We need a benchtop liquid handler that runs small chemical syntheses overnight with nobody watching. Customers are research labs with shielded cells, 1,000 x 800 mm inside and 1,000 high. Everything that moves must stay within 750 x 600 mm and 600 high, leaving room for hands and a wash bottle. Two people lift it in, so 35 kg at most. We expect 30 a year, and each should cost us under 20,000 dollars to build. We have a machine shop and an assembly bench, plus the usual outside suppliers for castings, mouldings, sheet metal, extrusions, printing, coating and electronics.

It works with seven tools: two nozzles for Luer needles and disposable tips, two pipettes that can dose under gas and draw off vapour, a picolitre drop dispenser, a height probe and a camera. Any of them should be at work anywhere on the deck within 5 seconds of the last one finishing. The five dispensing tools carry up to 0.55 kg each, and pushing on a tip takes 30 N. The deck holds three standard microplates (127.76 x 85.48 mm, wells at 9 mm) that every tool can reach, at least 12 vials of 5 ml (20 mm across, 38 high, 20 mm crimp neck) and a couple of 1.5 ml snap-cap tubes that it opens itself. It must also carry an open vial to a heated place, seal it and hold it at 120 °C. The vials are rated for 8 bar. Tips get washed, dried and checked without help.

Liquids are ethanol, isopropanol and dilute acids, and they will be spilt. Our control cabinet and pumps stand outside and give 24 V at up to 10 A, air at 6 bar and 0.8 bar of vacuum. The cell's door switch cuts the motors. If air or power fails, no tool may drop and a hot vial must stay shut. The machine must notice if it has lost its position across the deck. A technician should be able to change a tool or a motor without opening wet lines all over the place.

# The design

**What the brief comes down to**

Three numbers lead the design: the 750 x 600 mm sweep, the 5 s between tools, and the reach of all seven tools over three plates. The loads are 30 N up on a nozzle, 0.55 kg on each of five tools, and 8 bar under the reactor's seal. X below is travel along the base, Y along the beam, and Z is each tool's stroke.

**Moving over the deck**

1. *The gantry moves and the deck stands still.* The deck is 580 mm long and the travel 400. A moving table would sweep 980, against 750 allowed. An arm held on one side also loses. Loaded, the head is about 6.4 kg, or 63 N, which puts 25 N m on a single rail. Play between blocks 60 mm apart would grow more than sixfold at 400 mm. So a beam spans two 15 mm rails under the deck's edges, and its uprights pass 2 mm outside the deck.

2. *One motor drives both sides.* Two motors could lose step separately and skew the beam. One double-shafted NEMA 23 stepper, midway across the rear, turns two equal half shafts and two 3 mm pitch belts, 60 mm a turn. The moving mass is estimated at 7.1 kg, or 9.9 kg with five loaded tools. At 5 m/s² that takes 49 N, against 85 N rated.

3. *The head's rails lie behind the beam's web.* Two 12 mm rails sit at right angles inside an angle-shaped beam, away from drips. If all of the loaded head's 63 N hung at the pipettes, 126 mm before the lower rail, it would put 7.9 N m on them. The blocks are about 35 mm apart diagonally and would carry this as a couple of about 230 N. Seating a tip pushes up, against this load. A NEMA 17 stepper gives 43 N, and the loaded head needs 32 N.

4. *Scales show lost steps.* X and Y each have a linear scale with a 5 µm read head. Z counts steps from a switch at the top of its stroke.

**Seven tools in one head**

5. *All seven ride along.* A tool changer would need a trip to a dock, with six 80 mm strokes instead of two. At 50 mm/s that is 9.6 s before any travel. With all tools aboard, a change is 1.6 s up, 0.9 s across and 1.6 s down: 4.1 s.

6. *The slides stand 16 mm apart.* The motors are 20 mm square. In one row they would spread the tools over 120 mm, and of the 346 mm Y travel only 226 would be common to all. Three plates edge to edge need 2 x 85.48 + 63 = 234 mm between outer wells. Two staggered rows allow the 16 mm pitch and leave 250 mm in common. The wells as laid out span 247.

7. *Each slide has its own screw.* A NEMA 8 stepper with a 2 mm lead gives 2π x 40 N mm x 0.42 / 2 = 53 N peak, and I rate it at 35 N. The rail moves with the slide, and its two blocks stay on the head, 23 mm apart. In the worst case the nozzle is 73 mm from its screw, so 30 N loads each block with 95 N. The thread's lead angle is 9° against about 12° of friction, so it should hold, but grease or vibration can use up that margin. Each Z motor needs a power-off brake, which a technician can release to spin the screw out; the room for it has to be worked out.

8. *The pipettes have three channels.* Three 1.6 mm capillaries are brazed into a 6 mm lance. Two reach the liquid, and the third ends in the vial's neck for vapour and vacuum. On the first pipette a seal closes an open vial's 12.6 mm mouth: 125 mm² x 0.08 N/mm² lifts with 10 N.

**Keeping a hot vial shut**

9. *A swing clamp draws down a lid.* At 8 bar a 15 mm seal lifts with 177 mm² x 0.8 = 141 N. The clamp is rated at 200 N from 6 bar.

10. *Loss of air should leave it closed.* A pilot-operated check valve traps the clamping air. A passage through the seal leads to an 8 bar relief valve, whose 1 mm seat passes about 0.9 g of ethanol a second. The 50 W heater can boil off only about 0.06 g. The valve's tolerance could still take a vial past its 8 bar, so a lower setting has to be worked out. A separate cut-out opens at 160 °C, and a cover encloses the lid.

**Spills, lines and cost**

11. *Wetted blocks are PPS-GF40.* It stands these liquids and costs less than PEEK. The capillaries, lances and nozzles are 316 stainless steel. Hydrochloric acid attacks it, and the 303 of reactor lid and grip collar sooner, so the buyer must say which acids are used.

12. *The deck is an 8 mm plate with stations screwed down from above.* Leads and tubes pass it in seven sealed glands standing 10 mm high. The hatches over the base board and the X motor have gaskets. Without a rim, ethanol would run through the uprights' gaps to the wiring, so a rubber one stands 3 mm high on the deck's edge. About 1,100 cm² of free deck x 0.3 cm holds 0.33 l. A gasket closes the holes for the lid cylinder and its screws, and sealing washers those for the heater's. The six screws that hold the deck are bedded in silicone.

13. *No tube passes through the hood.* Nine elbows sit on their own plate over a drained trough. Two screws free that plate with its lines connected. The hood comes off once the plate that holds it down, with four screws, and three leads are undone too. Each Z drive lifts out upward after two screws, once its screw is spun out of the nut. The X motor lies under the deck and its piped stations, so it lifts out with its bracket through a hatch of its own. Two holes in the rear panel reach the bracket's screws, and the upper half of each coupling's motor hub comes off. Shafts of the usual 21 mm would stand 2 mm inside the bellows. Cut to 18.5, they end 28 + 18.5 = 46.5 mm from the motor's middle, and the bellows start at 47.

14. *No moulds.* At an assumed 15,000 dollars, one hood mould would add 500 dollars to each of a year's 30 machines. The hood, motor housing and grip pocket are printed.

**How each family is made**

- Frame members, beam, carriages, head plates, slides and holders: 6061 aluminium, milled from bar, mostly in two set-ups, with edge holes drilled in jigs. Deep pockets get rounded corners for the cutter.
- Deck and tray: cut from 6061 plate on a vacuum table, the deck from both sides.
- Coating: the deck, its hatch lids and the aluminium parts on it get 60 µm of epoxy powder, as acid can lie on anodised aluminium. The heater block gets baked PFA, which stands its heat. Threads, seats and the bores in which parts are fixed are masked, but not the wells, as drips lie in them. The snap-cap tubes keep 0.2 - 2 x 0.06 = 0.08 mm of room.
- Panels and chain shelf: aluminium sheet, laser cut, bent and powder coated.
- Floor plate, hatch lids, beam cover and thin stainless plates: laser cut.
- Posts, half shafts, nozzles and pipette cores: turned. Shaft seats and nozzle shanks are ground.
- Hood, housing and grip pocket: sintered PA12, filled and painted.
- Wash stations and solvent block: milled, with ports finished by a flat-bottom drill so that the ferrules seal on the floor.
- Bought: rails, motors, belts, bearings, cylinders, valves, sensors, fittings and two cable chains.

The uprights, head back and head front have one reamed hole and one slot for each pair of dowels. Two round holes would need pins up to 96 mm apart to match within hundredths.

**Order of assembly**

1. Join floor plate, cross members, side members and posts. Fit feet, sockets and base board.
2. Press the outer bearings on to the half shafts at the bench, then into the side members by their outer rings, so that no pressing force reaches the motor. Fit rails, belts and carriages. Tighten the coupling clamps with both carriages on their buffers, which phases the belts.
3. Fit end panels, then deck, reactor and stations.
4. Build the beam, set it on the carriages and close the side panels.
5. Build the head at the bench, dowel it to its carriage, and fit hood and elbow plate.
6. Lay the chains with leads and tubes. A 34 mm ramp lifts the X chain over the front post.

**Check against the brief**

- Sweep: met, about 640 x 526 mm of 750 x 600, and about 500 high of 600 over the tube loops with every tool raised.
- Mass: met, 30 kg estimated of 35. Two people need a grip each: only the front one is in the model yet, and one at the rear must be added.
- Plates within reach of every tool: met on nominal sizes, with 0.5 mm to spare before the buffer at the tighter end of the Y travel. To be tested, as tolerances can use that up. Moving the tray 1 mm to the far side would leave 1.5 at both ends.
- Vials: met, 14 places. All seven tools reach only places 4 to 12, so open vials stand there.
- Snap-cap tubes: three places. Each hinge is turned under its keeper by hand beforehand. Opening to be tested.
- 5 s between tools, anywhere on the deck: missed at the rear, where no tool reaches the last 180 mm or so, and for some tools at the sides. Will that do for the buyer? 180 mm more travel would make the sweep 640 + 180 = 820 mm, against 750. Within each tool's own 400 x 346 mm, 4.1 s is calculated. To be tested, as the small motors must hold 1,500 rpm.
- 30 N and 0.55 kg: the drives are rated at 35 N. The grip of the one set screw that holds each nozzle is to be tested.
- Open vial to the reactor: 10 N of lift calculated, to be tested. Only the first pipette lifts vials, and it cannot take capped ones.
- 120 °C: to be tested. The lid seal's 0.4 mm squeeze also needs proof.
- Washing, drying and tip checks: stations provided, to be tested.
- Spills: to be tested. Glands, hatches, lid cylinder and heater screws are sealed, and the deck and the aluminium parts on it are coated. The gaps for the uprights stay open behind the rim: more than 0.33 l, or a spill beside the deck, can still reach the wiring through them, so each gap needs a gutter below, whose room beside the carriages has to be worked out. Ethanol vapour could also catch fire there: the cell's extraction is to be settled with the buyer.
- Lost position across the deck: met for lost steps by the X and Y scales. X is read on the far side only, where a tooth jumped by the near belt may not show, so the near side needs a scale and read head too. Z has only its top switch.
- Air or power failure: the check valve should hold the lid if the air fails, but a test must show that leaks leave it shut until the vial is cool. In a power cut the cabinet's lid valve must also stay where it is, so it has two coils and no return spring; this is to be tested. For the tools: missed. The screws' 3° margin is to be tested, and is not enough without the Z brakes, whose room has to be worked out. A gripped vial depends on the cabinet's vacuum, so its line has a check valve and a 1 l tank there, and the valve between tank and pipette has two coils too. A full vial of 15 g needs only 0.01 bar, so the tank can take in 1 x (0.8 - 0.01) = 0.79 l of air before it drops. The holding time is to be tested.
- 24 V, 10 A: to be tested with axes and heater running together.
- Service: met for tools, the Z motors, the Y motor, which comes out downwards once its housing is off, and the X motor. A tool's own fittings are still undone. The X motor measures 56 + 2 x 18.5 = 93 mm over its shafts. Its hatch is 98 long there, and the half shafts stand 102 apart. Its lead is unplugged under the base board's hatch. The lead is 5 mm thick, and the hatch leaves 221.8 - 219 = 2.8 mm before the motor. So the lead's first 30 mm have no sheath, and its four wires, each under 2 mm thick, lie there side by side.
- Cost: not costed, so the 20,000 dollars aren't shown to be kept; quotes and shop hours must be added up before release. Belts, the single X motor, PPS and printed covers serve it.

Known trade-offs: the nut arms have 0.04 mm of room in their slides, so some will need fitting by hand. The X belts and pulleys rely on the cell's door switch for guarding, and its safety rating is still to be asked of the buyer. The grip on the tube sleeve is to be tested.

The Z brakes, the rear grip, the gutters, the near side's X scale and read head and the relief valve's lower setting are not in the model below yet. I won't release it until they are, the tests above are passed, the cost is added up and the buyer has said yes to the reach and settled the acids, the extraction and the door switch's rating.

design.py (build123d, millimetres) builds the pieces and their assembly, and ends with product, the parts list, where each made piece names the folder of its shop programs. Part 1 of 5:

FILE: design.py
"""Benchtop synthesis liquid handler: a belt-driven gantry with seven independent tool slides.


Controller, valves and syringe pumps stand in cabinets of their own: leads and tubes end at the rear connectors.
The robot works inside a safety enclosure, whose door switch cuts the motors. All screws get medium thread lock."""
import math
from contextlib import contextmanager
from functools import cache, wraps
from itertools import accumulate

from build123d import *

# Base, from the middle of the floor
POST_D, POST_X, POST_Y, POST_CAP, POST_EDGE = 50, 217, 285, 4, 0.5
POST_NOTCH, POST_NOTCH_R, POST_LEDGE = 6, 10, 23
POST_SCREW_IN, POST_SCREW_Z, POST_PIN = 12, (48, 72), 10.5
FOOT_H, FLOOR_TOP, FRAME_TOP, DECK_TOP = 3, 7, 82, 90
DECK_X, DECK_W, DECK_L = 14, 400, 580
CROSS_Y, CROSS_T, CROSS_HALF, DADO = 281, 10, 213, 1
CROSS_FLOOR_X = (-90, 130)
SIDE_FACE, SIDE_T = 178, 12  # rail faces from the deck's middle
SIDE_END_Z, SIDE_FLOOR_Y, DECK_SCREW_Y = (14, 72), (-220, -75, 75, 220), (-225, 0, 225)
SHEET, BEND_R = 1.5, 1.5
SIDE_PANEL_X, END_PANEL_Y, NEAR_PANEL_TOP, END_PANEL_TOP = 238, 299, 62, 79
PANEL_FOOT, PANEL_SCREW_X, PANEL_SCREW_Y = 21, 220.5, (-180, 80, 230)
END_STUDS = [(x, z) for x in (-132, 160) for z in (25, 60)]
GRIP_X, GRIP_W, GRIP_Z, GRIP_H, GRIP_DEEP = 28, 124, 46.5, 35, 32
VENTS = [(GRIP_X + 21 * (i - 1.5), 14 + 4.5 * j) for i in range(4) for j in range(3)]
GRIP_SCREWS = [(GRIP_X + s * 74, GRIP_Z) for s in (-1, 1)]
SOCKETS, SOCKET_THREAD, SOCKET_Z = {"power": -112, "bus": -82, "tubes": -48}, {"power": 16, "bus": 16, "tubes": 25}, 30
REAR_VENT_X = (105, 125, 145)

# X axis, from a rail face: u outward
X_RANGE, X_RAIL_Z, X_RAIL_L = (-165, 235), 25, 520
X_RAIL_SCREWS = (-240, -200, -120, -40, 40, 120, 200, 240)
X_BLOCKS = (-15, 45)
BELT_Z, BELT_U, DRIVE_Y, IDLER_Y = 53, 7, 250, -254
TEETH, BELT_PITCH, BELT_W, BELT_T, BELT_R = 20, 3, 9, 1.3, 9.2
BELT_BACK = BELT_R + BELT_T
CLAMP_L, CLAMP_OFF, CLAMP_HOLES, CLAMP_Y = 19, 9, (-5.5, 5.5), -11
CARRIAGE_U, CARRIAGE_T, CARRIAGE_TOP, CARRIAGE_Y = 16, 8, 74, (-42, 72)
X_MOTOR, X_MOTOR_L, X_MOTOR_BOLTS, X_MOTOR_PILOT = 56.4, 56, 47.14, 38.1  # NEMA 23
SHAFT_IN, SHAFT_L, BEARING_U = 51, 138, -10.5
SUPPORT_OUT, SUPPORT_T, SUPPORT_Z = 68, 8, (53, 67)
X_BRACKET_Z, X_SWITCH, X_READER_Y, X_READER_SCREWS, CABLE_HOLE = (35, 71), (-232, 37), 25, 16, (269.5, 31)
# A buffer of 90 Shore A polyurethane gives 245 N/mm. A run into them at full speed and force squeezes them 2.1, and 3 are free.
BUFFER_D, BUFFER_L, BUFFER_STUD, BUFFER_SPACER = 10, 8, 5.5, 16
X_STOPS = {(-1, -1): (20, 33), (-1, 1): (17, 68), (1, -1): (17, 33), (1, 1): (17, 33)}  # side, end: u, z; the far upright passes outside the far rear one
LUG_L, LUG_H, FAR_LUG_Z = 5, 12, 65  # the far carriage's lug passes over the pulley's flange
X_JACKS = [(DECK_X + s * (SIDE_FACE - 8), BELT_Z) for s in (1, -1)]
SWITCH_L, SWITCH_PITCH, SWITCH_GAP = 25, 0.5, 0.4  # a home switch trips at 1, and comes no nearer to its flag than this gap

# Gantry, from the lower front edge of the beam
BEAM_Y, BEAM_Z, BEAM_X, BEAM_D, BEAM_H = -50, 191, (-188, 216), 50, 56
WEB, FLANGE, END_WALL, WEB_TOP, SLIT_X, COVER_T = 9, 8, 6, 51.5, (-169.5, 196), 3
UPRIGHT_T, UPRIGHT_FOOT, GUSSET_D, FAR_D, FAR_TOP = 6, -141, 22, 90, 55
FOOT_SCREWS = [(8, -124), (25, -124), (42, -124), (8, -136), (42, -136)]
GUSSET_SCREWS, GUSSET_TIE_Z = [(55.5, -124), (65, -124)], -12
GROOVE_Z, GROOVE_SCREW_Y = (6, 50), (13, 37)
FAR_SCREWS, FAR_DOWELS = [(5.5, 45), (5.5, 21), (7, 4), (46, 4)], [(5, 32), (30, 4)]
COVER_SCREWS = [(x, 4.5) for x in (-183, -174.5, 200, 211)]
Y_RANGE, Y_CARRIAGE_HALF, Y_CARRIAGE_X = (-55, 291), 23, -31  # from buffer to buffer, all that the beam holds
Y_CLAMP_X, Y_READER_X, Y_SCALE_L, Y_BUFFER = -23.5, 2, 356, (21.5, 14.5)
Y_RAIL_X, Y_RAIL_SCREWS = (-187.5, 207.5), (*range(-180, 190, 50), 195)
Y_RAIL_Z, Y_RAIL_Y, Y_BELT_Y, Y_BELT_Z = 39, 41, 41, 41
Y_MOTOR_X, Y_IDLER_X, Y_MOTOR_TOP = -220, 189.5, 19
Y_MOTOR, Y_MOTOR_L, Y_MOTOR_BOLTS, Y_MOTOR_PILOT = 42.3, 48, 31, 22  # NEMA 17
Y_JACK, Y_JACK_PINS, Y_SWITCH, Y_BRACKET_Y = (39.5, 30.5), (33, 46), (-174, 14), (34, 48)
HOUSING_W, HOUSING_BOTTOM, HOUSING_WALL = 52, -77, 2.5
HOUSING_SCREWS, TOP_PLATE_SCREW_Y = [(8, -63), (82, -63), (8, -15), (82, 35)], (67, 84)
UPRIGHT_HOLE, READER_HOLE, SWITCH_HOLE = (78, 12), (66, -113), (72, -14)
SHELF_T, SHELF_Y, SHELF_SCREWS = 2, (19, 126), [(x, 26) for x in (-150, -40, 70, 160)]

# Head, from the middle of its back at the level of the beam's underside
HEAD_X, HEAD_HALF, SIDE_PLATE_T, HEAD_FRONT, FRONT_T = -76, 61, 6, -42, 3.8
HEAD_BOTTOM, BAR_TOP, BRIDGE_Z, HEAD_BACK, BACK_T = -7, 1, 65, 73, 10
MOTOR_PLATE_Z, MOTOR_PLATE_T = 95, 8
AXES, Z_PITCH, Z_STROKE, Z_LEAD = 7, 16, 80, 2
Z_DOWN = (0, 0, 0, 0, 68, 15, 15)  # how far each slide stands below the top of its stroke
Z_LINES = [Z_PITCH * (k - 3) for k in range(AXES)]
Z_ROWS = (-9, -29.2)  # the motors are wider than the pitch and stand in two rows
Z_SCREWS = [(x, Z_ROWS[k % 2]) for k, x in enumerate(Z_LINES)]
Z_SWITCHES = [(x, (-23.7, -14.5)[k % 2]) for k, x in enumerate(Z_LINES)]
Z_MOTOR, Z_MOTOR_L, Z_MOTOR_BOLTS, Z_MOTOR_PILOT = 20, 38, 16, 15  # NEMA 8
Z_BLOCK_Z, SLOT_X, SLOT_W, SLOT_Z = (31, 54), 5.25, 3.2, (3.5, 100)
BAR_SCREWS, BRIDGE_SCREWS = [(-26, -3), (-17, -3)], [(68, 71), (68, 88)]
FRONT_SCREW_Z, PLATE_SCREW_Y, FRONT_DOWEL_X, BAR_PIN_Z = (66, 81), (-32, 25), (-50, 46), -3
BACK_BOTTOM, BACK_SCREWS, BACK_DOWELS = 7, [(x, 16.5) for x in (-3, 12.5, 28)], [(x, 16.5) for x in (-14, 39)]  # from the carriage's middle
HOOD_EDGE, HOOD_TOP, HOOD_BACK, HOOD_WALL, CHEEK_T = 136, 171, 80, 2, 2.7
CHEEK = [(-50, 128, 25), (-6, 58, 26), (81, 82, 14), (81, 172, 38), (-50, 172, 28)]
PILLARS, PILLAR_H = [(x, y) for x in (-55, 55) for y in (12, 44)], 65
ELBOWS_LOW, ELBOWS_HIGH = [(46, -12 + 15 * k) for k in range(5)], [(29, 3 + 15 * k) for k in range(4)]
MANIFOLD_T, MANIFOLD_Y, MANIFOLD_HOLE, ELBOW_TURN, ELBOW_Z, ELBOW_REACH, LEAD_HOLE = 3, (-19, 60), (8, 0), 35, (11, 21), 9, (-30, 22)
ELBOW_PLATE_X, ELBOW_PLATE_SCREWS, AIR_HOLE, ELBOW_SEAT = (14, 60), [(19, -10), (55, 55)], (30, -10), HOOD_TOP + 2 * MANIFOLD_T
LINE_D, HOOD_WINDOW = 2.5, (-46, 8, 12, 49)  # FEP tube of 2.5 x 1.5
LEAD_SOCKETS, PLUG_OUT = {"Camera": (-36, 44), "Piezo": (-12, 44)}, (16, 13)
TROUGH_X, TROUGH_FRONT, TROUGH_Z, TROUGH_WALL = (22, 51), -20, (153.5, 151.5), 1.5
HOOD_VENTS = [(x, z) for x in (-17, 7) for z in range(125, 160, 6)]

# A tool slide, from its lower end at the face of the head
SLIDE_Z, SLIDE_W, SLIDE_D, SLIDE_TALL = 22, 15, 19, 154
NOZZLE_TIP = 10  # raised, a 40 mm Luer needle clears the wash stations by 14; after 78.5 of the stroke it meets the floor of the reactor's vial
SLIDE_SHORT, SLIDE_FOOT = 121, 28  # at the end of their stroke the slides of nozzles and pipettes stay 3 over the reactor's cover
SLIDE_SPANS = {"Short": (0, SLIDE_SHORT), "Nozzle": (SLIDE_FOOT, SLIDE_FOOT + SLIDE_SHORT), "Pipette": (SLIDE_FOOT, SLIDE_TALL), "Probe": (0, SLIDE_SHORT), "Tall": (0, SLIDE_TALL)}
# The slides of probe and piezo tip run higher than the others: at the end of their stroke they stay 4.6 over the caps in the rack
SLIDE_LIFTS = {kind: 15 if kind in ("Probe", "Tall") else 0 for kind in SLIDE_SPANS}
TOOLS = ("camera", "nozzle", "nozzle", "pipette", "pipette", "probe", "piezo")
SLIDE_KINDS = [{"camera": "Short", "piezo": "Tall"}.get(tool, tool.capitalize()) for tool in TOOLS]
Z_BLOCKS = [[z + SLIDE_SPANS[kind][0] + SLIDE_LIFTS[kind] for z in Z_BLOCK_Z] for kind in SLIDE_KINDS]
FIN_T, ARM_Z, ARM_H, FIN_SCREW_Y, NUT_SCREWS = 2.5, 63, 9, -14.5, [(4, -4), (-4, 4)]
Z_RAIL_X, Z_RAIL_SCREWS = -1.5, {kind: (5.5 if lift else 20.5, 65.5, 110.5) for kind, lift in SLIDE_LIFTS.items()}
TOOL_LOW, TOOL_HIGH, TOOL_SPARE, TAB_T = (11, 28), (85, 97), 141, 4
TOOL_Y, TOOL_Z = -43, (28, 78)
NOZZLE_Y, NOZZLE_Z, NOZZLE_SCREWS, CYLINDER_Y, CYLINDER_L, EJECT = -40, (47, 64), (33, 42), -27.5, 66, 10
NOZZLE_L, NOZZLE_BORE, FITTING_H = NOZZLE_Z[1] + 0.5 - NOZZLE_TIP, (3.3, 38), 15
CAMERA_Y, CAMERA_Z, PIEZO_Y, PIEZO_Z, PIEZO_TAB, PIEZO_TAB_HOLES = -34, (66, 80), -32, (16, 23), (2, 50), (37, 45)
LEAD_SLITS = {"camera": (-1, 4), "piezo": (1, 3)}  # the side and the width of the slit by which a tool's lead is laid into its holder
GUIDE_T, GUIDE_SCREW_Y, GUIDE_CLIP = 5, -12, (4, -22)
OPENER_LIP = -6
SET_Z = {"tool": 70, "nozzle": 52, "camera": 73, "piezo": 19.5}
# At the end of their stroke the pipettes and the piezo tip stand 0.5 over the well floors of a microplate, and the probe touches the tray.
PIPETTE_TIP, PIEZO_TIP, PIEZO_L = -32, -47, 98
PROBE_TIP, GRIP_SEAL_Z, LANCE_END, VAPOUR_TIP = -51.5, 1, -3, -5
LANCE_D, LANCE_BORE, PLUG_RIM, PLUG_L = 6, 5, 1, 13
LANCE_NOSE, LANCE_TAPER, LANCE_BLEND = 5.4, 15, 2  # lead-in for the grip collar's O-ring, ISO 3601-2: end diameter, degrees, radius into the tube
GRIP_SEAL, GRIP_NECK, GRIP_FLANGE, GRIP_COLLAR_H, GRIP_GROOVE = (15, 2), 8, 11, 8, (7.6, 0.8, 2.3)
UNION_R, UNION_SEAT, UNION_END = 4, 2, 13  # the unions' circle; a capillary ends so far under a union's shoulder, and its nuts so far over and under it
CAPILLARY_D, CAPILLARY_BORE, CAPILLARY_TOP, CAPILLARY_R, BRAZE_GAP = 1.6, 0.8, SLIDE_TALL + GUIDE_T - UNION_SEAT, 1.2, 0.05
JOG_Z, JOG_ANGLE, JOG_R = 110, 6, 20  # where each capillary is bent out to its union
CHANNELS = (0, 120, 240)
CAPILLARIES, UNIONS = ([(r * math.sin(math.radians(a)), r * math.cos(math.radians(a))) for a in CHANNELS] for r in (CAPILLARY_R, UNION_R))

# Cable chains: the turn in degrees at each pin of the arch
LINK, LINK_W, LINK_H, LINK_TURN, CHAIN_FOOT = 20, 38, 19.2, 36, 19
X_ARCH, X_LINKS, X_LOWER = (7, 14, 15, 15, 14, 13, 12, 12, 12, 11, 11, 10, 9, 8, 7, 5, 3, 2), 26, 6
Y_ARCH, Y_LINKS, Y_LOWER = (10, 20, 22, 22, 22, 21, 20, 18, 14, 8, 3), 16, 1.5
X_CHAIN_X, X_CHAIN_END, Y_CHAIN_Y, Y_CHAIN_END = -218, 25, 102, -5
RAMP_Y, RAMP_H, RAMP_SCREWS = (-259, -207), 34, [(-9, -246), (9, -246)]

# Boards
BOARD_T, BASE_BOARD, BASE_BOARD_AT, BASE_BOARD_Z = 1.6, (100, 80), (-85, 165), 15
HEAD_BOARD, HEAD_BOARD_AT, HEAD_BOARD_LIFT, BOARD_INSET = (102, 68), (0, 37), 6, 4
BASE_PLUGS = {"power": (-33, 33), "bus": (-16, 34), "trunk": (1, 33), "Y motor": (16.5, 34), "X motor": (32.5, 33), "X scale": (-45, 17), "Y switch": (-45, 3), "X switch": (-45, -10),
              "heater": (44, 18), "sensor": (45, 5), "barrier": (45, -6), "lid open": (45, -16), "lid shut": (45, -26)}
TRUNK = ("VM", "GND", "VL", "BUS_B", "BUS_A")  # the same order on both boards, for a lead that is wired pin to pin
HEAD_PLUGS = {"trunk": (-43, -8), "probe": (-44, 20), "scale": (-14, 17),
              **{f"{what} {k + 1}": (12 * (k - 3), y) for what, y in (("motor", -30), ("switch", -23.5)) for k in range(AXES)}}

# Deck
DECK_HOLES = (192, 283)
HATCH, HATCH_LID, HATCH_SCREWS, GASKET_T, GASKET_SET = (108, 88), (126, 106, 2), (58.5, 48.5), 1.5, 1.25
# The X motor lifts out with its bracket: the first span of each pair is for its body, the second for its shafts
MOTOR_HATCH, MOTOR_HATCH_LID = [(-15.5, 56, 219, 282), (-35, 63, 235, 265)], [(-21, 63, 211.5, 288), (-43, 71, 227, 273)]
MOTOR_HATCH_HOLES = [(x, y) for y in (215, 285) for x in (-12, 20, 52)] + [(-39, 250), (67, 250)]
SPILL_RIM, LID_GASKET, SEAL_WASHER = (1.5, 3), (36, 1, 0.8), (7, 1)  # width and height; side, thickness and set; diameter and thickness
TRAY_AT, TRAY, NESTS = (20, -218.5), (384, 139, 7), (-70, 22, 114)
TRAY_DOWELS = {4: -170, 6: 170}  # two diameters, so that it seats one way only
PLATE = (85.48, 127.76)  # ANSI/SLAS 1 microplate
# The rack is as long as the beam allows one tool to travel. Capped vials (places 1 to 3, 5 to 8, 11 to 13) are entered by needle, and both nozzles reach them all;
# open vials stand in places 4 to 12, which every tool reaches.
RACK_AT, RACK, VIALS, VIAL_PITCH, VIAL_FLOOR, RACK_PIN_X = (28, -135), (372, 24, 43), 14, 26, 14, 168
RACK_POSTS, CATCH_H = [(s * 182, 7) for s in (-1, 1)], 1.7
RACK_KEY_X = -130  # a dowel at one end only keys the rack
VIAL_D, VIAL_H = 20, 38  # 5 ml vial with a 20 mm crimp neck
VIAL_CAPS = ["Silver"] * 3 + [None] + ["Red"] * 3 + ["Silver", None, None] + ["Green"] * 3
SNAP, SNAP_AT, SNAP_WELLS, SNAP_LEDGE = (72, 32, 40), (-122, -72), [(x, 7) for x in (-20, 0, 20)], (-5.5, 3)  # low behind the vial rack
KEEPER_EDGE, KEEPER_SCREWS = -2, [(x, -11) for x in (-10, 10)]
SNAP_D, SNAP_RIM, SNAP_LID, SNAP_HINGE = 10.8, (13, 1.2), 1.6, 12  # 1.5 ml snap-cap tube
WASH, WASH_AT, WASH_PORT_Z, WASH_LID_X, WASH_LID_T, WASH_NOTCH = (68, 36, 79), [(118, 18), (78, 82)], 46, -3, 3, 10.5
WASH_WELLS = {"drain": -14, "feed": 3.5, "suction": 20}
WASH_LID_SCREWS = [(x, s * y) for x, y in ((1, 15), (11.5, 15), (22, 15), (31, 5)) for s in (-1, 1)]
ALIGNER, ALIGNER_AT, REMOVER, REMOVER_AT, BLADE_Y, BLADE_SCREW_X = (35, 40, 40), (-5, 50), (35, 47, 28), (31, 39), 7, 14.5
REACTOR, REACTOR_AT, HEATER, HEATER_AT = (90, 110, 68), (167, 115), (56, 40, 32), (-10, -26)  # the cover is so high that it shuts its lid in
REACTOR_WELL, HEATER_LIFT, HEATER_FLOOR, HEATER_FEET = (-11, 6), 8, 5, [(-22, -13), (14, -13), (4, 15)]
HEATER_BORES = {"Cartridge heater": (6, 9), "Temperature sensor": (6, 24), "Thermal cut-out": (-10, 20)}
LID_ARM, LID_T, LID_SEAL, LID_GAP, LID_SQUEEZE = 42, 9, (15, 2, 0.8), 3, 0.4  # the seal's diameter, thickness and stand-out
LID_CYLINDER, LID_BOLTS, LID_PILOT, LID_TENON = (40, 40, 62), 28, 20, (8, 2.5)
LID_W, RELIEF_Z, RELIEF_BORE, RELIEF_OUT = 20, 5, 1.5, (7, 10)
LID_PORTS, AIR_FITTING_L, AIR_BRANCH = {"Lid check valve": -20, "Lid tee": -47}, 24, (8, 12)
LID_SWITCHES, LID_SWITCH_Y, LID_SWITCH_L = {"lid open": (-6, -42), "lid shut": (6, -45.5)}, -17.7, 20
DRYER, DRYER_AT = (75, 85, 33), (-64, 2)
STROBE, STROBE_AT, STROBE_WELL, STROBE_Z = (95, 60, 39), (-12, -75), (-28, 0), 29
STROBE_RING = (23, 9)
SOLVENT, SOLVENT_AT, SOLVENT_WELLS, SOLVENT_DRAINS, SOLVENT_PORT_Z = (72, 40, 30), (100, -80), (-21.6, -7.2, 7.2, 21.6), (-31, 31), 14
BARRIER_Z, PORT_THREAD, PORT_BORE, PORT_NUT_OUT = 24, 9, 2, 11
# Every station is screwed down from above: its places, its screws' size and where they stand. So much of it lies under their heads.
STATIONS = {"Wash station": (WASH_AT, 3, [(-31, 15), (31, -15)]), "Solvent block": ([SOLVENT_AT], 3, [(-31.5, -6), (31.5, -6)]),
            "Tip aligner": ([ALIGNER_AT], 4, [(-11.5, -14), (11.5, 14)]), "Septum remover": ([REMOVER_AT], 3, [(-14.5, -14), (14.5, 18)]),
            "Stroboscope": ([STROBE_AT], 4, [(-19, -24), (-19, 24)]), "Dryer": ([DRYER_AT], 4, [(-27, -32), (27, 32)]), "Reactor cover": ([REACTOR_AT], 4, [(38, -48), (38, 48)]),
            "Snap-cap rack": ([SNAP_AT], 3, [(-31, 2), (31, 2)])}
STATION_GRIP = 24
# Every lead and tube passes the deck in a sealed gland, whose mouth stands over any spill
GLANDS, GLAND_H = {"reactor": (173, 137), "barrier": (-5, 90), "LED": (-72, -75), "camera": (50, -57), "wash 1": (66, 50), "wash 2": (80, 150), "solvent": (100, -16)}, 10
GLAND_KINDS = {"Deck gland": (16, 1.5, ("reactor", "wash 1", "wash 2", "solvent")), "Lead gland": (8, 1.25, ("barrier", "LED", "camera"))}  # thread, pitch, places
BOTTLE_AT = (-122, 470)

# ISO metric screws: coarse pitch, clearance hole, head diameter and key of ISO 4762
PITCH = {2: 0.4, 3: 0.5, 4: 0.7, 5: 0.8, 6: 1, 8: 1.25}
CLEAR = {2: 2.4, 3: 3.4, 4: 4.5, 5: 5.5}
HEAD_D, KEY, SINK_D = {2: 3.8, 3: 5.5, 4: 7, 5: 8.5}, {2: 1.5, 3: 2.5, 4: 3, 5: 4}, 2.24
COUNTERBORE = {2: 4.2, 3: 6, 4: 8, 5: 9.5}
DOWEL_ROOM, DOWEL_PLAY, DOWEL_LEAD_IN = 1, 0.03, 0.3  # the slot for the second dowel of a pair is so much longer and wider than it
# Miniature ball guides: rail width and height, block width, length and top, gap under it, screw, its spacing across and along, its thread's depth
GUIDES = {15: (15, 10, 32, 42, 16, 4, 3, 25, 20, 4), 12: (12, 8, 27, 45.4, 13, 3, 3, 20, 20, 3.5), 5: (5, 3.6, 12, 16, 6, 1.5, 2, 8, 0, 1.5)}

PX, NX, PY, NY, UP, DOWN = (1, 0, 0), (-1, 0, 0), (0, 1, 0), (0, -1, 0), (0, 0, 1), (0, 0, -1)
CUT = Mode.SUBTRACT


# ---------------------------------------------------------------- sketches and features
def rect(u0, u1, v0, v1, r=0):
    with BuildSketch() as s:
        with Locations(((u0 + u1) / 2, (v0 + v1) / 2)):
            RectangleRounded(abs(u1 - u0), abs(v1 - v0), r) if r else Rectangle(abs(u1 - u0), abs(v1 - v0))
    return s.sketch


def middle(w, h, r=0, at=(0, 0)):
    return rect(at[0] - w / 2, at[0] + w / 2, at[1] - h / 2, at[1] + h / 2, r)


def outline(*corners):
    """A polygon; a corner's third number is its radius."""
    points = [c[:2] for c in corners]
    if sum(a[0] * b[1] - a[1] * b[0] for a, b in zip(points, points[1:] + points[:1])) < 0:
        points.reverse()
    with BuildSketch() as s:
        Polygon(*points, align=None)
        for c in corners:
            if len(c) > 2:
                fillet(s.vertices().sort_by_distance((*c[:2], 0))[0], c[2])
    return s.sketch


def circles(d, *points):
    with BuildSketch() as s:
        with Locations(*(points or [(0, 0)])):
            Circle(d / 2)
    return s.sketch


def slots(length, width, points, turn=0):
    with BuildSketch() as s:
        with Locations(*points):
            SlotOverall(length, width, rotation=turn)
    return s.sketch


def hexagon(across):
    with BuildSketch() as s:
        RegularPolygon(across / 2, 6, major_radius=False)
    return s.sketch


def common(a, b):
    with BuildSketch() as s:
        add(a)
        add(b, mode=Mode.INTERSECT)
    return s.sketch


def pad(sketch, axis, a, b, mode=Mode.ADD):
    """Extrudes along an axis from a to b; the sketch's u and v are the other two axes in their order."""
    plane, way = {"x": (Plane.YZ.offset(a), PX), "y": (Plane.XZ.offset(-a), PY), "z": (Plane.XY.offset(a), UP)}[axis]
    extrude(plane * sketch, amount=b - a, dir=way, mode=mode)


def turned(profile, mode=Mode.ADD):
    """Revolves (diameter, z) points about z."""
    revolve(Plane.XZ * outline(*[(d / 2, z) for d, z in profile]), Axis.Z, mode=mode)


def bent(t, *path):
    """The section of a sheet of thickness t, bent square along the corners of its outer face, which run anticlockwise."""
    ways = [(Vector(*b) - Vector(*a)).normalized() for a, b in zip(path, path[1:])]
    inward = [Vector(-w.Y, w.X) * t for w in ways]
    shifts = [inward[0], *(a + b for a, b in zip(inward, inward[1:])), inward[-1]]
    inner = [(p[0] + s.X, p[1] + s.Y) for p, s in zip(path, shifts)]
    radius = max(t, BEND_R)
    return outline(path[0], *[(*p, radius + t) for p in path[1:-1]], path[-1], inner[-1], *[(*p, radius) for p in inner[-2:0:-1]], inner[0])


def on(axis, level, points):
    """Points of a sketch, in space."""
    return [{"x": (level, u, v), "y": (u, level, v), "z": (u, v, level)}[axis] for u, v in points]


def grid(us, vs):
    return [(u, v) for u in us for v in vs]


def square(side, at=(0, 0)):
    return grid((at[0] - side / 2, at[0] + side / 2), (at[1] - side / 2, at[1] + side / 2))


# ---------------------------------------------------------------- holes: cut last, and listed for the shop and for the screws
HOLES, BLANKS = {}, {}


def piece(make):
    """Builds a piece once, and keeps its hole table and its shape before the holes."""
    @cache
    @wraps(make)
    def build(*sizes):
        p = make(*sizes)
        HOLES[build, sizes], BLANKS[build, sizes] = getattr(p, "table", []), getattr(p, "blank", p.part)
        return p.part
    return build


def hole(p, points, way, profile, **facts):
    if not hasattr(p, "table"):
        p.table, p.blank = [], p.part
    p.table += [dict(facts, at=at, way=way) for at in points]
    with BuildPart() as cutter:
        turned([(0, 0), *profile, (0, profile[-1][1])])
    add([Plane(at, z_dir=way).location * cutter.part for at in points], mode=CUT)


def drilled(p, d, points, way, depth, through=True, label=None):
    hole(p, points, way, [(d, 0), (d, depth)], kind="drill", d=d, depth=depth, through=through, label=label, seat=0)


def reamed(p, d, points, way, depth, through=True, label=None, tight=False):
    """H7, or 0.02 under for a press fit; with a lead-in."""
    core = [] if through else [(d - 0.2, depth), (d - 0.2, depth + 0.8)]
    d -= 0.02 * tight
    hole(p, points, way, [(d + 0.6, 0), (d, 0.3), (d, depth), *core], kind="ream", d=d, depth=depth, through=through, label=label, seat=0)


def dowelled(p, d, pair, way, depth, label=None):
    """Over two dowels: a reamed hole locates by the first, and a slot that points at it clocks by the second."""
    first, second = pair
    reamed(p, d, [first], way, depth, label=label)
    mouth = Plane(second, x_dir=Vector(second) - Vector(first), z_dir=way)
    long, wide = d + DOWEL_ROOM, d + DOWEL_PLAY
    extrude(mouth * slots(long, wide, [(0, 0)]), amount=depth, dir=way, mode=CUT)
    chamfer(p.edges().filter_by(lambda e: (e.center() - mouth.origin).length < long / 2 + 0.01).filter_by(mouth), DOWEL_LEAD_IN)
    p.table.append(dict(kind="slot", d=wide, long=long, along=mouth.x_dir, depth=depth, label=label, seat=0, at=second, way=way))


def bearing_seat(p, d, points, way, depth):
    """N7, with a lead-in and a flat shoulder."""
    d -= 0.008
    hole(p, points, way, [(d + 0.6, 0), (d, 0.3), (d, depth)], kind="bore", d=d, depth=depth, through=False, label=None, seat=0)


def tapped(p, m, points, way, depth, through=False, label=None, pitch=None, flat=False):
    """A blind thread has 2.5 pitches of core hole under it; flat: its floor seals, and is cut square."""
    pitch = pitch or PITCH[m]
    core = [] if through else [(m - pitch, depth), (m - pitch, depth + 2.5 * pitch)]
    hole(p, points, way, [(m, 0), (m, depth), *core], kind="tap", d=m, depth=depth, through=through, pitch=pitch, label=label, seat=0, flat=flat)


def cleared(p, label, m, points, way, depth, sunk=0, flat=False, bore=None):
    """For a screw: plain, counterbored so deep, or countersunk."""
    d, bore = CLEAR[m], bore or COUNTERBORE[m]
    mouth = [(SINK_D * m, 0), (d, (SINK_D * m - d) / 2)] if flat else [(bore, 0), (bore, sunk), (d, sunk)] if sunk else [(d, 0)]
    hole(p, points, way, [*mouth, (d, depth)], kind="drill", d=d, depth=depth, through=True, label=label, m=m, seat=sunk,
         sink=SINK_D * m if flat else 0, bore=bore if sunk else 0)


def block_holes(size, centres, across):
    """The screw pattern of a guide's blocks: (along the rail, across it)."""
    wide, long = GUIDES[size][7:9]
    return [(c + a, across + b) for c in centres for a in sorted({-long / 2, long / 2}) for b in (-wide / 2, wide / 2)]


def board_holes(size, at=(0, 0)):
    return grid(*[(c - s / 2 + BOARD_INSET, c + s / 2 - BOARD_INSET) for s, c in zip(size, at)])


def headings(arch, links, lower):
    """The heading of each link of a chain that has so many links in its lower run."""
    turned_by = [0, *accumulate(arch)]
    spots = [min(max(k + 1 - lower, 0), len(arch)) for k in range(links)]
    return [turned_by[int(s)] + (s - int(s)) * arch[min(int(s), len(arch) - 1)] for s in spots]


def pins(arch, links, lower):
    """The chain's pins: along the lower run, and up."""
    angles = [math.radians(a) for a in headings(arch, links, lower)]
    return list(zip(accumulate([0] + [LINK * math.cos(a) for a in angles]), accumulate([0] + [LINK * math.sin(a) for a in angles])))


X_PINS, Y_PINS = pins(X_ARCH, X_LINKS, X_LOWER), pins(Y_ARCH, Y_LINKS, Y_LOWER)
X_CHAIN_START, FAR_PANEL_TOP = BEAM_Y + X_CHAIN_END + X_PINS[-1][0], BEAM_Z + FAR_TOP + UPRIGHT_T - X_PINS[-1][1]
Y_CHAIN_START, CHAIN_BRACKET_TOP = HEAD_X + Y_CHAIN_END - Y_PINS[-1][0], Y_PINS[-1][1]
CHAIN_HOLES = (-9, 9)
SIDE_X = {s: DECK_X + s * SIDE_FACE for s in (1, -1)}
SIDE_MID = {s: SIDE_X[s] - s * SIDE_T / 2 for s in (1, -1)}
X_BRACKET_X = DECK_X + X_MOTOR_L / 2
SUPPORT_X = {s: DECK_X + s * SUPPORT_OUT for s in (1, -1)}
X_BUFFERS = {(side, end): (SIDE_X[side] + side * u, z) for (side, end), (u, z) in X_STOPS.items()}
HEATER_SPOT = (REACTOR_AT[0] + HEATER_AT[0], REACTOR_AT[1] + HEATER_AT[1])
REACTOR_MOUTH = (HEATER_AT[0] + REACTOR_WELL[0], HEATER_AT[1] + REACTOR_WELL[1])
LID_AT = (REACTOR_AT[0] + REACTOR_MOUTH[0], REACTOR_AT[1] + REACTOR_MOUTH[1] + LID_ARM)
LID_Z = DECK_TOP + HEATER_LIFT + HEATER_FLOOR + VIAL_H + LID_GAP + LID_SEAL[2]
HATCH_HOLES = [q for q in grid(*[(c - s, c, c + s) for c, s in zip(BASE_BOARD_AT, HATCH_SCREWS)]) if q != BASE_BOARD_AT]


# ---------------------------------------------------------------- base
@piece
def make_floor_plate():
    with BuildPart() as p:
        pad(middle(2 * SIDE_PANEL_X, 2 * POST_Y - 30), "z", FOOT_H, FLOOR_TOP)
        pad(middle(2 * POST_X - 30, 2 * END_PANEL_Y), "z", FOOT_H, FLOOR_TOP)
        corners = grid((-POST_X, POST_X), (-POST_Y, POST_Y))
        pad(circles(POST_D - 1, *corners), "z", FOOT_H, FLOOR_TOP)
        thick = FLOOR_TOP - FOOT_H
        frame = grid(SIDE_MID.values(), SIDE_FLOOR_Y) + grid(CROSS_FLOOR_X, (-CROSS_Y - CROSS_T / 2, CROSS_Y + CROSS_T / 2))
        cleared(p, "frame", 4, on("z", FOOT_H, frame), UP, thick, flat=True)
        tapped(p, 3, on("z", FLOOR_TOP, grid((-PANEL_SCREW_X, PANEL_SCREW_X), PANEL_SCREW_Y)), DOWN, thick, through=True)
        drilled(p, 9, on("z", FOOT_H, corners), UP, thick)
        drilled(p, 4.2, on("z", FOOT_H, board_holes(BASE_BOARD, BASE_BOARD_AT)), UP, thick, label="standoffs")
    return p


def post_notch():
    return outline((POST_NOTCH, POST_NOTCH, POST_NOTCH_R), (-POST_D, POST_NOTCH), (-POST_D, -POST_D), (POST_NOTCH, -POST_D))


@piece
def make_post():
    """Its notch takes the corner of frame and deck; both walls are tapped, so that it fits each corner."""
    high = DECK_TOP - POST_CAP - FLOOR_TOP
    with BuildPart() as p:
        pad(circles(POST_D), "z", 0, high)
        pad(post_notch(), "z", POST_LEDGE - FLOOR_TOP, high, CUT)
        tapped(p, 8, [(0, 0, 0)], UP, POST_LEDGE - FLOOR_TOP, through=True)
        walls = [(-POST_SCREW_IN, z - FLOOR_TOP) for z in POST_SCREW_Z]
        tapped(p, 5, on("y", POST_NOTCH, walls), PY, 8.5)
        tapped(p, 5, on("x", POST_NOTCH, walls), PX, 8.5)
        reamed(p, 8, [(POST_PIN, POST_PIN, high)], DOWN, 6, through=False)
        for z, way in ((0, 1), (high, -1)):
            turned([(POST_D - 2 * POST_EDGE, z), (POST_D + 2, z), (POST_D + 2, z + way * (POST_EDGE + 1))], CUT)
    return p


@piece
def make_post_cap():
    with BuildPart() as p:
        pad(circles(POST_D), "z", 0, POST_CAP)
        pad(post_notch(), "z", 0, POST_CAP, CUT)
        pad(circles(7.95, (POST_PIN, POST_PIN)), "z", -4.5, 0)
    return p


@piece
def make_cross_member(end):
    """end: -1 front, 1 rear. y = 0 is its inner face."""
    step = POST_X - POST_D / 2 - 0.5
    out, inward = end * CROSS_T, (0, -end, 0)
    with BuildPart() as p:
        half = [(step, FLOOR_TOP), (step, POST_LEDGE + 3.5, 3.2), (CROSS_HALF, POST_LEDGE + 3.5), (CROSS_HALF, FRAME_TOP)]
        pad(outline(*half, *[(-c[0], *c[1:]) for c in reversed(half)]), "y", 0, out)
        for x in SIDE_MID.values():
            pad(rect(x - SIDE_T / 2 - 0.03, x + SIDE_T / 2 + 0.03, 0, DECK_TOP), "y", 0, end * DADO, CUT)
        if end < 0:
            pad(middle(GRIP_W + 6, 56, 4.5, (GRIP_X, 39.5)), "y", 0, out, CUT)
            tapped(p, 3, on("y", 0, GRIP_SCREWS), (0, end, 0), CROSS_T, through=True)
            cleared(p, "jack", 3, on("y", out, X_JACKS), inward, CROSS_T)
        else:
            pad(slots(56, 14, [(x, 44) for x in REAR_VENT_X], 90), "y", 0, out, CUT)
            cleared(p, "supports", 4, on("y", out, grid(SUPPORT_X.values(), SUPPORT_Z)), inward, CROSS_T)
            cleared(p, "bracket", 4, on("y", out, [(X_BRACKET_X + 4, z) for z in X_BRACKET_Z]), inward, CROSS_T)
            for name, x in SOCKETS.items():
                tapped(p, SOCKET_THREAD[name], [(x, out, SOCKET_Z)], inward, CROSS_T, through=True, pitch=1.5)
        cleared(p, "sides", 5, on("y", out, grid(SIDE_MID.values(), SIDE_END_Z)), inward, CROSS_T)
        cleared(p, "posts", 5, on("y", 0, grid((POST_SCREW_IN - POST_X, POST_X - POST_SCREW_IN), POST_SCREW_Z)), (0, end, 0), CROSS_T, sunk=5.2)
        cleared(p, "panel", 3, on("y", 0, END_STUDS), (0, end, 0), CROSS_T, sunk=3.5)
        tapped(p, 4, on("y", 0, [X_BUFFERS[side, end] for side in (-1, 1)]), (0, end, 0), CROSS_T, through=True, label="buffers")
        tapped(p, 4, [(x, out / 2, FLOOR_TOP) for x in CROSS_FLOOR_X], UP, 9.5)
    return p


@piece
def make_side_member(side):
    """side: 1 near, -1 far. x = 0 is the rail's seat, with a shoulder under it."""
    half, back, inward = CROSS_Y + DADO, -side * SIDE_T, (-side, 0, 0)
    with BuildPart() as p:
        pad(rect(-half, half, FLOOR_TOP, FRAME_TOP), "x", 0, back)
        pad(rect(-X_RAIL_L / 2, X_RAIL_L / 2, FLOOR_TOP, X_RAIL_Z - 7.5), "x", 0, side * 1.5)
        pad(rect(-half - 10, IDLER_Y + 13, BELT_Z - 8.05, BELT_Z + 8.05, 4.5), "x", back, -side * 4, CUT)
        pad(slots(14, 5.5, [(IDLER_Y, BELT_Z)]), "x", back, 0, CUT)
        bearing_seat(p, 16, [(0, DRIVE_Y, BELT_Z)], inward, -BEARING_U)
        drilled(p, 13, [(0, DRIVE_Y, BELT_Z)], inward, SIDE_T)
        tapped(p, 3, [(0, y, X_RAIL_Z) for y in X_RAIL_SCREWS], inward, SIDE_T, through=True)
        if side < 0:
            tapped(p, 5, [(0, *X_SWITCH)], inward, SIDE_T, through=True, pitch=SWITCH_PITCH)
            drilled(p, 18, [(0, *CABLE_HOLE)], inward, SIDE_T, label="bush")
        for end in (-1, 1):
            tapped(p, 5, [(back / 2, end * half, z) for z in SIDE_END_Z], (0, -end, 0), 12.5)
        tapped(p, 4, [(back / 2, y, FLOOR_TOP) for y in SIDE_FLOOR_Y], UP, 9.5)
        tapped(p, 4, [(back / 2, y, FRAME_TOP) for y in DECK_SCREW_Y], DOWN, 9.5)
        drilled(p, 3.4, [(-side * 2.7, DRIVE_Y, FRAME_TOP)], DOWN, FRAME_TOP - BELT_Z - 7)  # for the key of the pulley's set screw
    return p


@piece
def make_side_panel(side):
    """x = 0 is its outer face. Its screws are reached from above, through the upright's slot. The far one is the shelf on which the chain lies."""
    top, lip = (NEAR_PANEL_TOP, 14.5) if side > 0 else (FAR_PANEL_TOP, 42)
    path = [(-PANEL_FOOT, FLOOR_TOP), (0, FLOOR_TOP), (0, top), (-lip, top)] if side > 0 else [(lip, top), (0, top), (0, FLOOR_TOP), (PANEL_FOOT, FLOOR_TOP)]
    screws_ = [(side * (PANEL_SCREW_X - SIDE_PANEL_X), y) for y in PANEL_SCREW_Y]
    with BuildPart() as p:
        pad(bent(SHEET, *path), "y", -259.5, 259.5)
        pad(rect(-269, 269, FLOOR_TOP + 4, top - 4), "x", 0, -side * SHEET)
        if side < 0:
            x = X_CHAIN_X + SIDE_PANEL_X
            pad(middle(48, 50, 8, (x + 10, X_CHAIN_START + 75)), "z", top - SHEET, top, CUT)  # open, so that the panel comes off past the cables
            pad(circles(7, *screws_), "z", top - SHEET, top, CUT)  # for the driver
            pad(slots(14, 6, [(IDLER_Y + 4, BELT_Z - 6)]), "x", 0, SHEET, CUT)  # for the ball-ended key that locks the idler
            cleared(p, "ramp", 4, [(x + a, y, top - SHEET) for a, y in RAMP_SCREWS], UP, SHEET)
            drilled(p, 4.2, [(x + a, X_CHAIN_START + CHAIN_FOOT, top - SHEET) for a in CHAIN_HOLES], UP, SHEET, label="nuts")
        cleared(p, "floor", 3, on("z", FLOOR_TOP + SHEET, screws_), DOWN, SHEET)
    return p


@piece
def make_chain_ramp():
    """Lifts the X chain over the corner post in the front part of the travel"""
    front, rear = RAMP_Y
    with BuildPart() as p:
        pad(outline((front, 0), (rear, 0), (rear, 1), (front + 3, RAMP_H, 4), (front, RAMP_H)), "x", -LINK_W / 2, LINK_W / 2)
        tapped(p, 4, on("z", 0, RAMP_SCREWS), UP, 10)
    return p


@piece
def make_end_panel(end):
    """y = 0 is its outer face."""
    path = [(7.7, END_PANEL_TOP), (0, END_PANEL_TOP), (0, FLOOR_TOP)] if end < 0 else [(0, FLOOR_TOP), (0, END_PANEL_TOP), (-7.7, END_PANEL_TOP)]
    with BuildPart() as p:
        pad(bent(SHEET, *path), "x", -192.5, 192.5)
        pad(rect(-195, 195, FLOOR_TOP, END_PANEL_TOP - 4), "y", 0, -end * SHEET)
        if end < 0:
            pad(middle(GRIP_W, GRIP_H, 3, (GRIP_X, GRIP_Z)), "y", 0, SHEET, CUT)
            pad(slots(17, 2.5, VENTS), "y", 0, SHEET, CUT)
            pad(circles(3.5, *X_JACKS), "y", 0, SHEET, CUT)  # for the key that tensions the belts
        else:
            pad(slots(17, 2.5, grid(REAR_VENT_X, range(24, 66, 5))), "y", 0, -SHEET, CUT)
            pad(circles(8, *[(X_BRACKET_X + 4, z) for z in X_BRACKET_Z]), "y", 0, -SHEET, CUT)  # for the screws of the X motor's bracket
            for name, x in SOCKETS.items():
                pad(circles(SOCKET_THREAD[name] + 7, (x, SOCKET_Z)), "y", 0, -SHEET, CUT)
        drilled(p, 4.2, on("y", 0, END_STUDS), (0, -end, 0), SHEET, label="standoffs")
    return p


@piece
def make_grip_pocket():
    """The recess behind the front panel's window; y = 0 is its rim."""
    ear = END_PANEL_Y - SHEET - CROSS_Y
    with BuildPart() as p:
        pad(middle(GRIP_W + 4, GRIP_H + 4, 5, (GRIP_X, GRIP_Z)), "y", 0, GRIP_DEEP + 2)
        pad(middle(GRIP_W + 36, 16, 4, (GRIP_X, GRIP_Z)), "y", ear, ear + 4)
        pad(middle(GRIP_W, GRIP_H, 3, (GRIP_X, GRIP_Z)), "y", 0, GRIP_DEEP, CUT)
        pad(slots(32, 2.5, grid([GRIP_X + 38 * k for k in (-1, 0, 1)], [GRIP_Z + 5 * k for k in range(-2, 3)])), "y", GRIP_DEEP, GRIP_DEEP + 2, CUT)
        cleared(p, "ears", 3, on("y", ear + 4, GRIP_SCREWS), NY, 4)
    return p


def deck_point(at, offset=(0, 0)):
    return (at[0] + offset[0] - DECK_X, at[1] + offset[1])

@piece
def make_deck():
    thick = DECK_TOP - FRAME_TOP
    top = lambda spots, at=(0, 0): on("z", thick, [deck_point(at, q) for q in spots])
    with BuildPart() as p:
        pad(middle(DECK_W, DECK_L, 4), "z", 0, thick)
        pad(middle(*HATCH, 6, deck_point(BASE_BOARD_AT)), "z", 0, thick, CUT)
        for x0, x1, y0, y1 in MOTOR_HATCH:
            pad(rect(x0 - DECK_X, x1 - DECK_X, y0, y1, 3), "z", 0, thick, CUT)
        pad(middle(LID_GASKET[0] + 0.4, LID_GASKET[0] + 0.4, 3, deck_point(LID_AT)), "z", 0, LID_GASKET[2], CUT)
        tapped(p, 3, top(HATCH_HOLES + MOTOR_HATCH_HOLES), DOWN, thick, through=True)
        cleared(p, "frame", 4, top(grid(SIDE_MID.values(), DECK_SCREW_Y)), DOWN, thick, sunk=4.2)
        drilled(p, 3, on("z", thick, grid(*[(-c, c) for c in DECK_HOLES])), DOWN, 4, through=False)
        for places, m, spots in STATIONS.values():
            tapped(p, m, [q for at in places for q in top(spots, at)], DOWN, thick, through=True)
        cleared(p, "heater", 3, on("z", 0, [deck_point(HEATER_SPOT, q) for q in HEATER_FEET]), UP, thick, sunk=SEAL_WASHER[1], bore=SEAL_WASHER[0] + 0.4)
        cleared(p, "lid cylinder", 5, top(square(LID_BOLTS), LID_AT), DOWN, thick)
        drilled(p, LID_PILOT, top([LID_AT]), DOWN, thick)
        for d, x in TRAY_DOWELS.items():
            reamed(p, d, top([(x, 0)], TRAY_AT), DOWN, thick, label=f"tray {d}", tight=True)
        reamed(p, 4, top([(RACK_KEY_X, 0)], RACK_AT), DOWN, thick, label="key", tight=True)
        tapped(p, 4, top([(-RACK_PIN_X, 0), (RACK_PIN_X, 0)], RACK_AT), DOWN, thick, through=True, label="rack")
        for kind, (m, pitch, names) in GLAND_KINDS.items():
            tapped(p, m, top([GLANDS[name] for name in names]), DOWN, thick, through=True, label=kind, pitch=pitch)
    return p


@piece
def make_hatch_lid():
    """Over the base board, behind the reach of the tools"""
    with BuildPart() as p:
        pad(middle(*HATCH_LID[:2], 5, BASE_BOARD_AT), "z", 0, HATCH_LID[2])
        cleared(p, "deck", 3, on("z", HATCH_LID[2], HATCH_HOLES), DOWN, HATCH_LID[2])
    return p


@piece
def make_hatch_gasket():
    """Keeps spills out of the hatch"""
    with BuildPart() as p:
        pad(middle(*HATCH_LID[:2], 5, BASE_BOARD_AT), "z", 0, GASKET_T)
        pad(middle(*HATCH, 6, BASE_BOARD_AT), "z", 0, GASKET_T, CUT)
        pad(circles(CLEAR[3], *HATCH_HOLES), "z", 0, GASKET_T, CUT)
    return p


@piece
def make_motor_hatch_lid():
    """Over the X motor, which lifts out here with its bracket"""
    with BuildPart() as p:
        for spans in MOTOR_HATCH_LID:
            pad(rect(*spans, 3), "z", 0, HATCH_LID[2])
        cleared(p, "deck", 3, on("z", HATCH_LID[2], MOTOR_HATCH_HOLES), DOWN, HATCH_LID[2])
    return p


@piece
def make_motor_hatch_gasket():
    with BuildPart() as p:
        for spans in MOTOR_HATCH_LID:
            pad(rect(*spans, 3), "z", 0, GASKET_T)
        for spans in MOTOR_HATCH:
            pad(rect(*spans, 3), "z", 0, GASKET_T, CUT)
        pad(circles(CLEAR[3], *MOTOR_HATCH_HOLES), "z", 0, GASKET_T, CUT)
    return p


@piece
def make_lid_gasket():
    """Lies in a pocket under the deck, and seals the lid cylinder's pilot and screws; the cylinder's edge bears on the deck."""
    side, thick, _ = LID_GASKET
    with BuildPart() as p:
        pad(middle(side, side, 3), "z", 0, thick)
        pad(circles(LID_PILOT + 0.1), "z", 0, thick, CUT)
        pad(circles(CLEAR[5], *square(LID_BOLTS)), "z", 0, thick, CUT)
    return p


@piece
def make_deck_rim():
    """Keeps spills on the deck, and off the gaps in which the uprights pass"""
    wide, high = SPILL_RIM
    with BuildPart() as p:
        pad(middle(DECK_W, DECK_L, 4), "z", 0, high)
        pad(middle(DECK_W - 2 * wide, DECK_L - 2 * wide, 4 - wide), "z", 0, high, CUT)
    return p


# ---------------------------------------------------------------- X drive
@piece
def make_x_motor_bracket():
    with BuildPart() as p:
        pad(rect(-30, CROSS_Y - DRIVE_Y, -28.5, 28.5), "x", 0, 8)
        pad(circles(X_MOTOR_PILOT), "x", 0, 8, CUT)
        cleared(p, "motor", 4, on("x", 8, square(X_MOTOR_BOLTS)), NX, 8)
        tapped(p, 4, [(4, CROSS_Y - DRIVE_Y, z - BELT_Z) for z in X_BRACKET_Z], NY, 7.5)
    return p


@piece
def make_shaft_support():
    """Carries a half shaft's inner bearing, so that the coupling takes no side load; from the shaft's axis."""
    half, foot = SUPPORT_T / 2, CROSS_Y - DRIVE_Y
    low, high = (z - BELT_Z for z in SUPPORT_Z)
    with BuildPart() as p:
        pad(outline((-12, -12, 8), (10, -12, 8), (foot, low - 6), (foot, high + 6), (foot - 11, high + 6, 8), (-12, 12, 8)), "x", -half, half)
        bearing_seat(p, 16, [(half, 0, 0)], NX, 5)
        drilled(p, 13, [(half, 0, 0)], NX, SUPPORT_T)
        tapped(p, 4, [(0, foot, z) for z in (low, high)], NY, 7.5)
    return p


SHAFT_SHOULDER, SHAFT_JOURNAL = SIDE_FACE + BEARING_U - SHAFT_IN, SUPPORT_OUT + SUPPORT_T / 2 + 0.5 - SHAFT_IN
# The outer bearing's seat is 8 k5, and locates the shaft; the inner bearing, the coupling and the pulley slide on.
SHAFT_PROFILE = [(0, 0), (7, 0), (7.98, 0.5), (7.98, SHAFT_JOURNAL), (10, SHAFT_JOURNAL), (10, SHAFT_SHOULDER), (8.005, SHAFT_SHOULDER), (8.005, SHAFT_SHOULDER + 5),
                 (7.98, SHAFT_SHOULDER + 5.2), (7.98, SHAFT_L - 0.5), (7, SHAFT_L), (0, SHAFT_L)]
SHAFT_FLATS = [(SHAFT_SHOULDER + 5.5, SHAFT_L, 3.5)]


@piece
def make_half_shaft():
    with BuildPart() as p:
        turned(SHAFT_PROFILE)
        for shoulder, end, high in SHAFT_FLATS:
            pad(rect(-6, 6, high, 6), "z", shoulder, end, CUT)
    return p


@piece
def make_x_tensioner():
    """Slides in the side member's pocket; the idler's screw locks it."""
    with BuildPart() as p:
        pad(rect(-16, 8, -8, 8, 1.5), "x", -4, 4)
        tapped(p, 5, [(4, 0, 0)], NX, 8, through=True)
        tapped(p, 3, [(0, -16, 0)], PY, 10)
    return p


@piece
def make_belt_clamp():
    """z = 0 bears on the carriage; its ribs mesh with the belt's teeth."""
    with BuildPart() as p:
        pad(rect(-CLAMP_L / 2, CLAMP_L / 2, -5.5, 12.5, 1), "z", -6, 0)
        pad(rect(-CLAMP_L, CLAMP_L, -6, BELT_W / 2 + 0.2), "z", -BELT_T, 0, CUT)
        pad(slots(14, 1.8, [(BELT_PITCH * k, -2.3) for k in range(-3, 4)], 90), "z", -BELT_T - 1.2, 0, CUT)
        tapped(p, 3, [(x, CLAMP_OFF, 0) for x in CLAMP_HOLES], DOWN, 6, through=True)
    return p


@piece
def make_x_carriage(side):
    """x = 0 is the rail's seat, y = 0 the front of the beam."""
    inner, outer, inward = side * CARRIAGE_U, side * (CARRIAGE_U + CARRIAGE_T), (-side, 0, 0)
    (front, rear), low, high = CARRIAGE_Y, BELT_Z + BELT_BACK, BELT_Z + BELT_BACK + 5
    nose, root = CLAMP_Y - CLAMP_L / 2 - 1, 3
    with BuildPart() as p:
        pad(outline((front, 8), (rear, 8), (rear, CARRIAGE_TOP), (root, CARRIAGE_TOP), (root, high, 4.5), (nose, high), (nose, low), (root, low, 4.5), (root, 42, 4.5), (front, 42)), "x", inner, outer)
        pad(rect(nose, nose + CLAMP_L + 1, low, high), "x", side * 1.5, inner)
        if side > 0:  # lugs that meet the buffers
            for y, end in zip(CARRIAGE_Y, (-1, 1)):
                u, z = X_STOPS[side, end]
                pad(rect(y, y - LUG_L * end, z - LUG_H / 2, z + LUG_H / 2), "x", u - BUFFER_D / 2, inner)
        else:  # a lug that meets the rear buffer
            pad(rect(rear, rear - LUG_L, FAR_LUG_Z, CARRIAGE_TOP), "x", side * (X_STOPS[side, 1][0] - BUFFER_D / 2), inner)
        cleared(p, "blocks", 3, on("x", outer, block_holes(15, X_BLOCKS, X_RAIL_Z)), inward, CARRIAGE_T, sunk=3.5)
        tapped(p, 4, on("x", outer, [(y, z + BEAM_Z) for y, z in FOOT_SCREWS]), inward, CARRIAGE_T, through=True)
        cleared(p, "clamp", 3, [(side * (BELT_U + CLAMP_OFF), CLAMP_Y + y, high) for y in CLAMP_HOLES], DOWN, 5)
        if side > 0:
            tapped(p, 3, on("x", outer, [(y, z + BEAM_Z) for y, z in GUSSET_SCREWS]), inward, CARRIAGE_T, through=True)
        else:
            tapped(p, 2, [((inner + outer) / 2, X_READER_Y + s * X_READER_SCREWS / 2, CARRIAGE_TOP) for s in (-1, 1)], DOWN, 5.5)
    return p


# ---------------------------------------------------------------- gantry
@piece
def make_near_upright():
    """x = 0 is its inner face."""
    with BuildPart() as p:
        pad(rect(0, BEAM_D, UPRIGHT_FOOT, BEAM_H + COVER_T), "x", 0, UPRIGHT_T)
        pad(slots(34, 6.6, [(BEAM_D / 2, z) for z in GROOVE_Z]), "x", UPRIGHT_T - 3.2, UPRIGHT_T, CUT)
        cleared(p, "beam", 3, on("x", UPRIGHT_T - 3.2, grid(GROOVE_SCREW_Y, GROOVE_Z)), NX, UPRIGHT_T - 3.2)
        dowelled(p, 3, on("x", UPRIGHT_T - 3.2, [(BEAM_D / 2, z) for z in GROOVE_Z]), NX, UPRIGHT_T - 3.2, label="dowels")
        cleared(p, "foot", 4, on("x", UPRIGHT_T, FOOT_SCREWS), NX, UPRIGHT_T, flat=True)
        tapped(p, 3, [(UPRIGHT_T / 2, BEAM_D, GUSSET_TIE_Z)], NY, 7.5)
        drilled(p, 3, on("x", UPRIGHT_T, [Y_JACK]), NX, UPRIGHT_T)  # for the key that tensions the belt
    return p


@piece
def make_gusset():
    with BuildPart() as p:
        pad(outline((BEAM_D, UPRIGHT_FOOT), (BEAM_D + GUSSET_D, UPRIGHT_FOOT), (BEAM_D + GUSSET_D, -128), (BEAM_D + 6, -20, 30), (BEAM_D + 6, 0), (BEAM_D, 0)), "x", 0, UPRIGHT_T)
        cleared(p, "foot", 3, on("x", UPRIGHT_T, GUSSET_SCREWS), NX, UPRIGHT_T, flat=True)
        cleared(p, "tie", 3, [(UPRIGHT_T / 2, BEAM_D + 6, GUSSET_TIE_Z)], NY, 6)
    return p


@piece
def make_far_upright():
    """x = 0 is its inner face. It closes the motor housing."""
    with BuildPart() as p:
        pad(rect(0, FAR_D, UPRIGHT_FOOT, FAR_TOP), "x", -UPRIGHT_T, 0)
        pad(rect(27, 61, 27, 49, 3.5), "x", -UPRIGHT_T, 0, CUT)  # for the belt and its clamp
        cleared(p, "beam", 4, on("x", -UPRIGHT_T, FAR_SCREWS), PX, UPRIGHT_T, flat=True)
        cleared(p, "foot", 4, on("x", -UPRIGHT_T, FOOT_SCREWS), PX, UPRIGHT_T, flat=True)
        dowelled(p, 3, on("x", -UPRIGHT_T, FAR_DOWELS), PX, UPRIGHT_T, label="dowels")
        cleared(p, "bracket", 3, on("x", 0, [(y, Y_MOTOR_TOP + 3) for y in Y_BRACKET_Y]), NX, UPRIGHT_T, flat=True)
        cleared(p, "housing", 3, on("x", 0, HOUSING_SCREWS), NX, UPRIGHT_T, sunk=3.2)
        tapped(p, 4, on("x", 0, [Y_BUFFER]), NX, UPRIGHT_T, through=True, label="buffer")
        drilled(p, 20, on("x", -UPRIGHT_T, [UPRIGHT_HOLE]), PX, UPRIGHT_T, label="bush")
        drilled(p, 6, on("x", -UPRIGHT_T, [READER_HOLE, SWITCH_HOLE]), PX, UPRIGHT_T, label="small bush")
        tapped(p, 3, [(-UPRIGHT_T / 2, y, FAR_TOP) for y in TOP_PLATE_SCREW_Y], DOWN, 7.5)
    return p
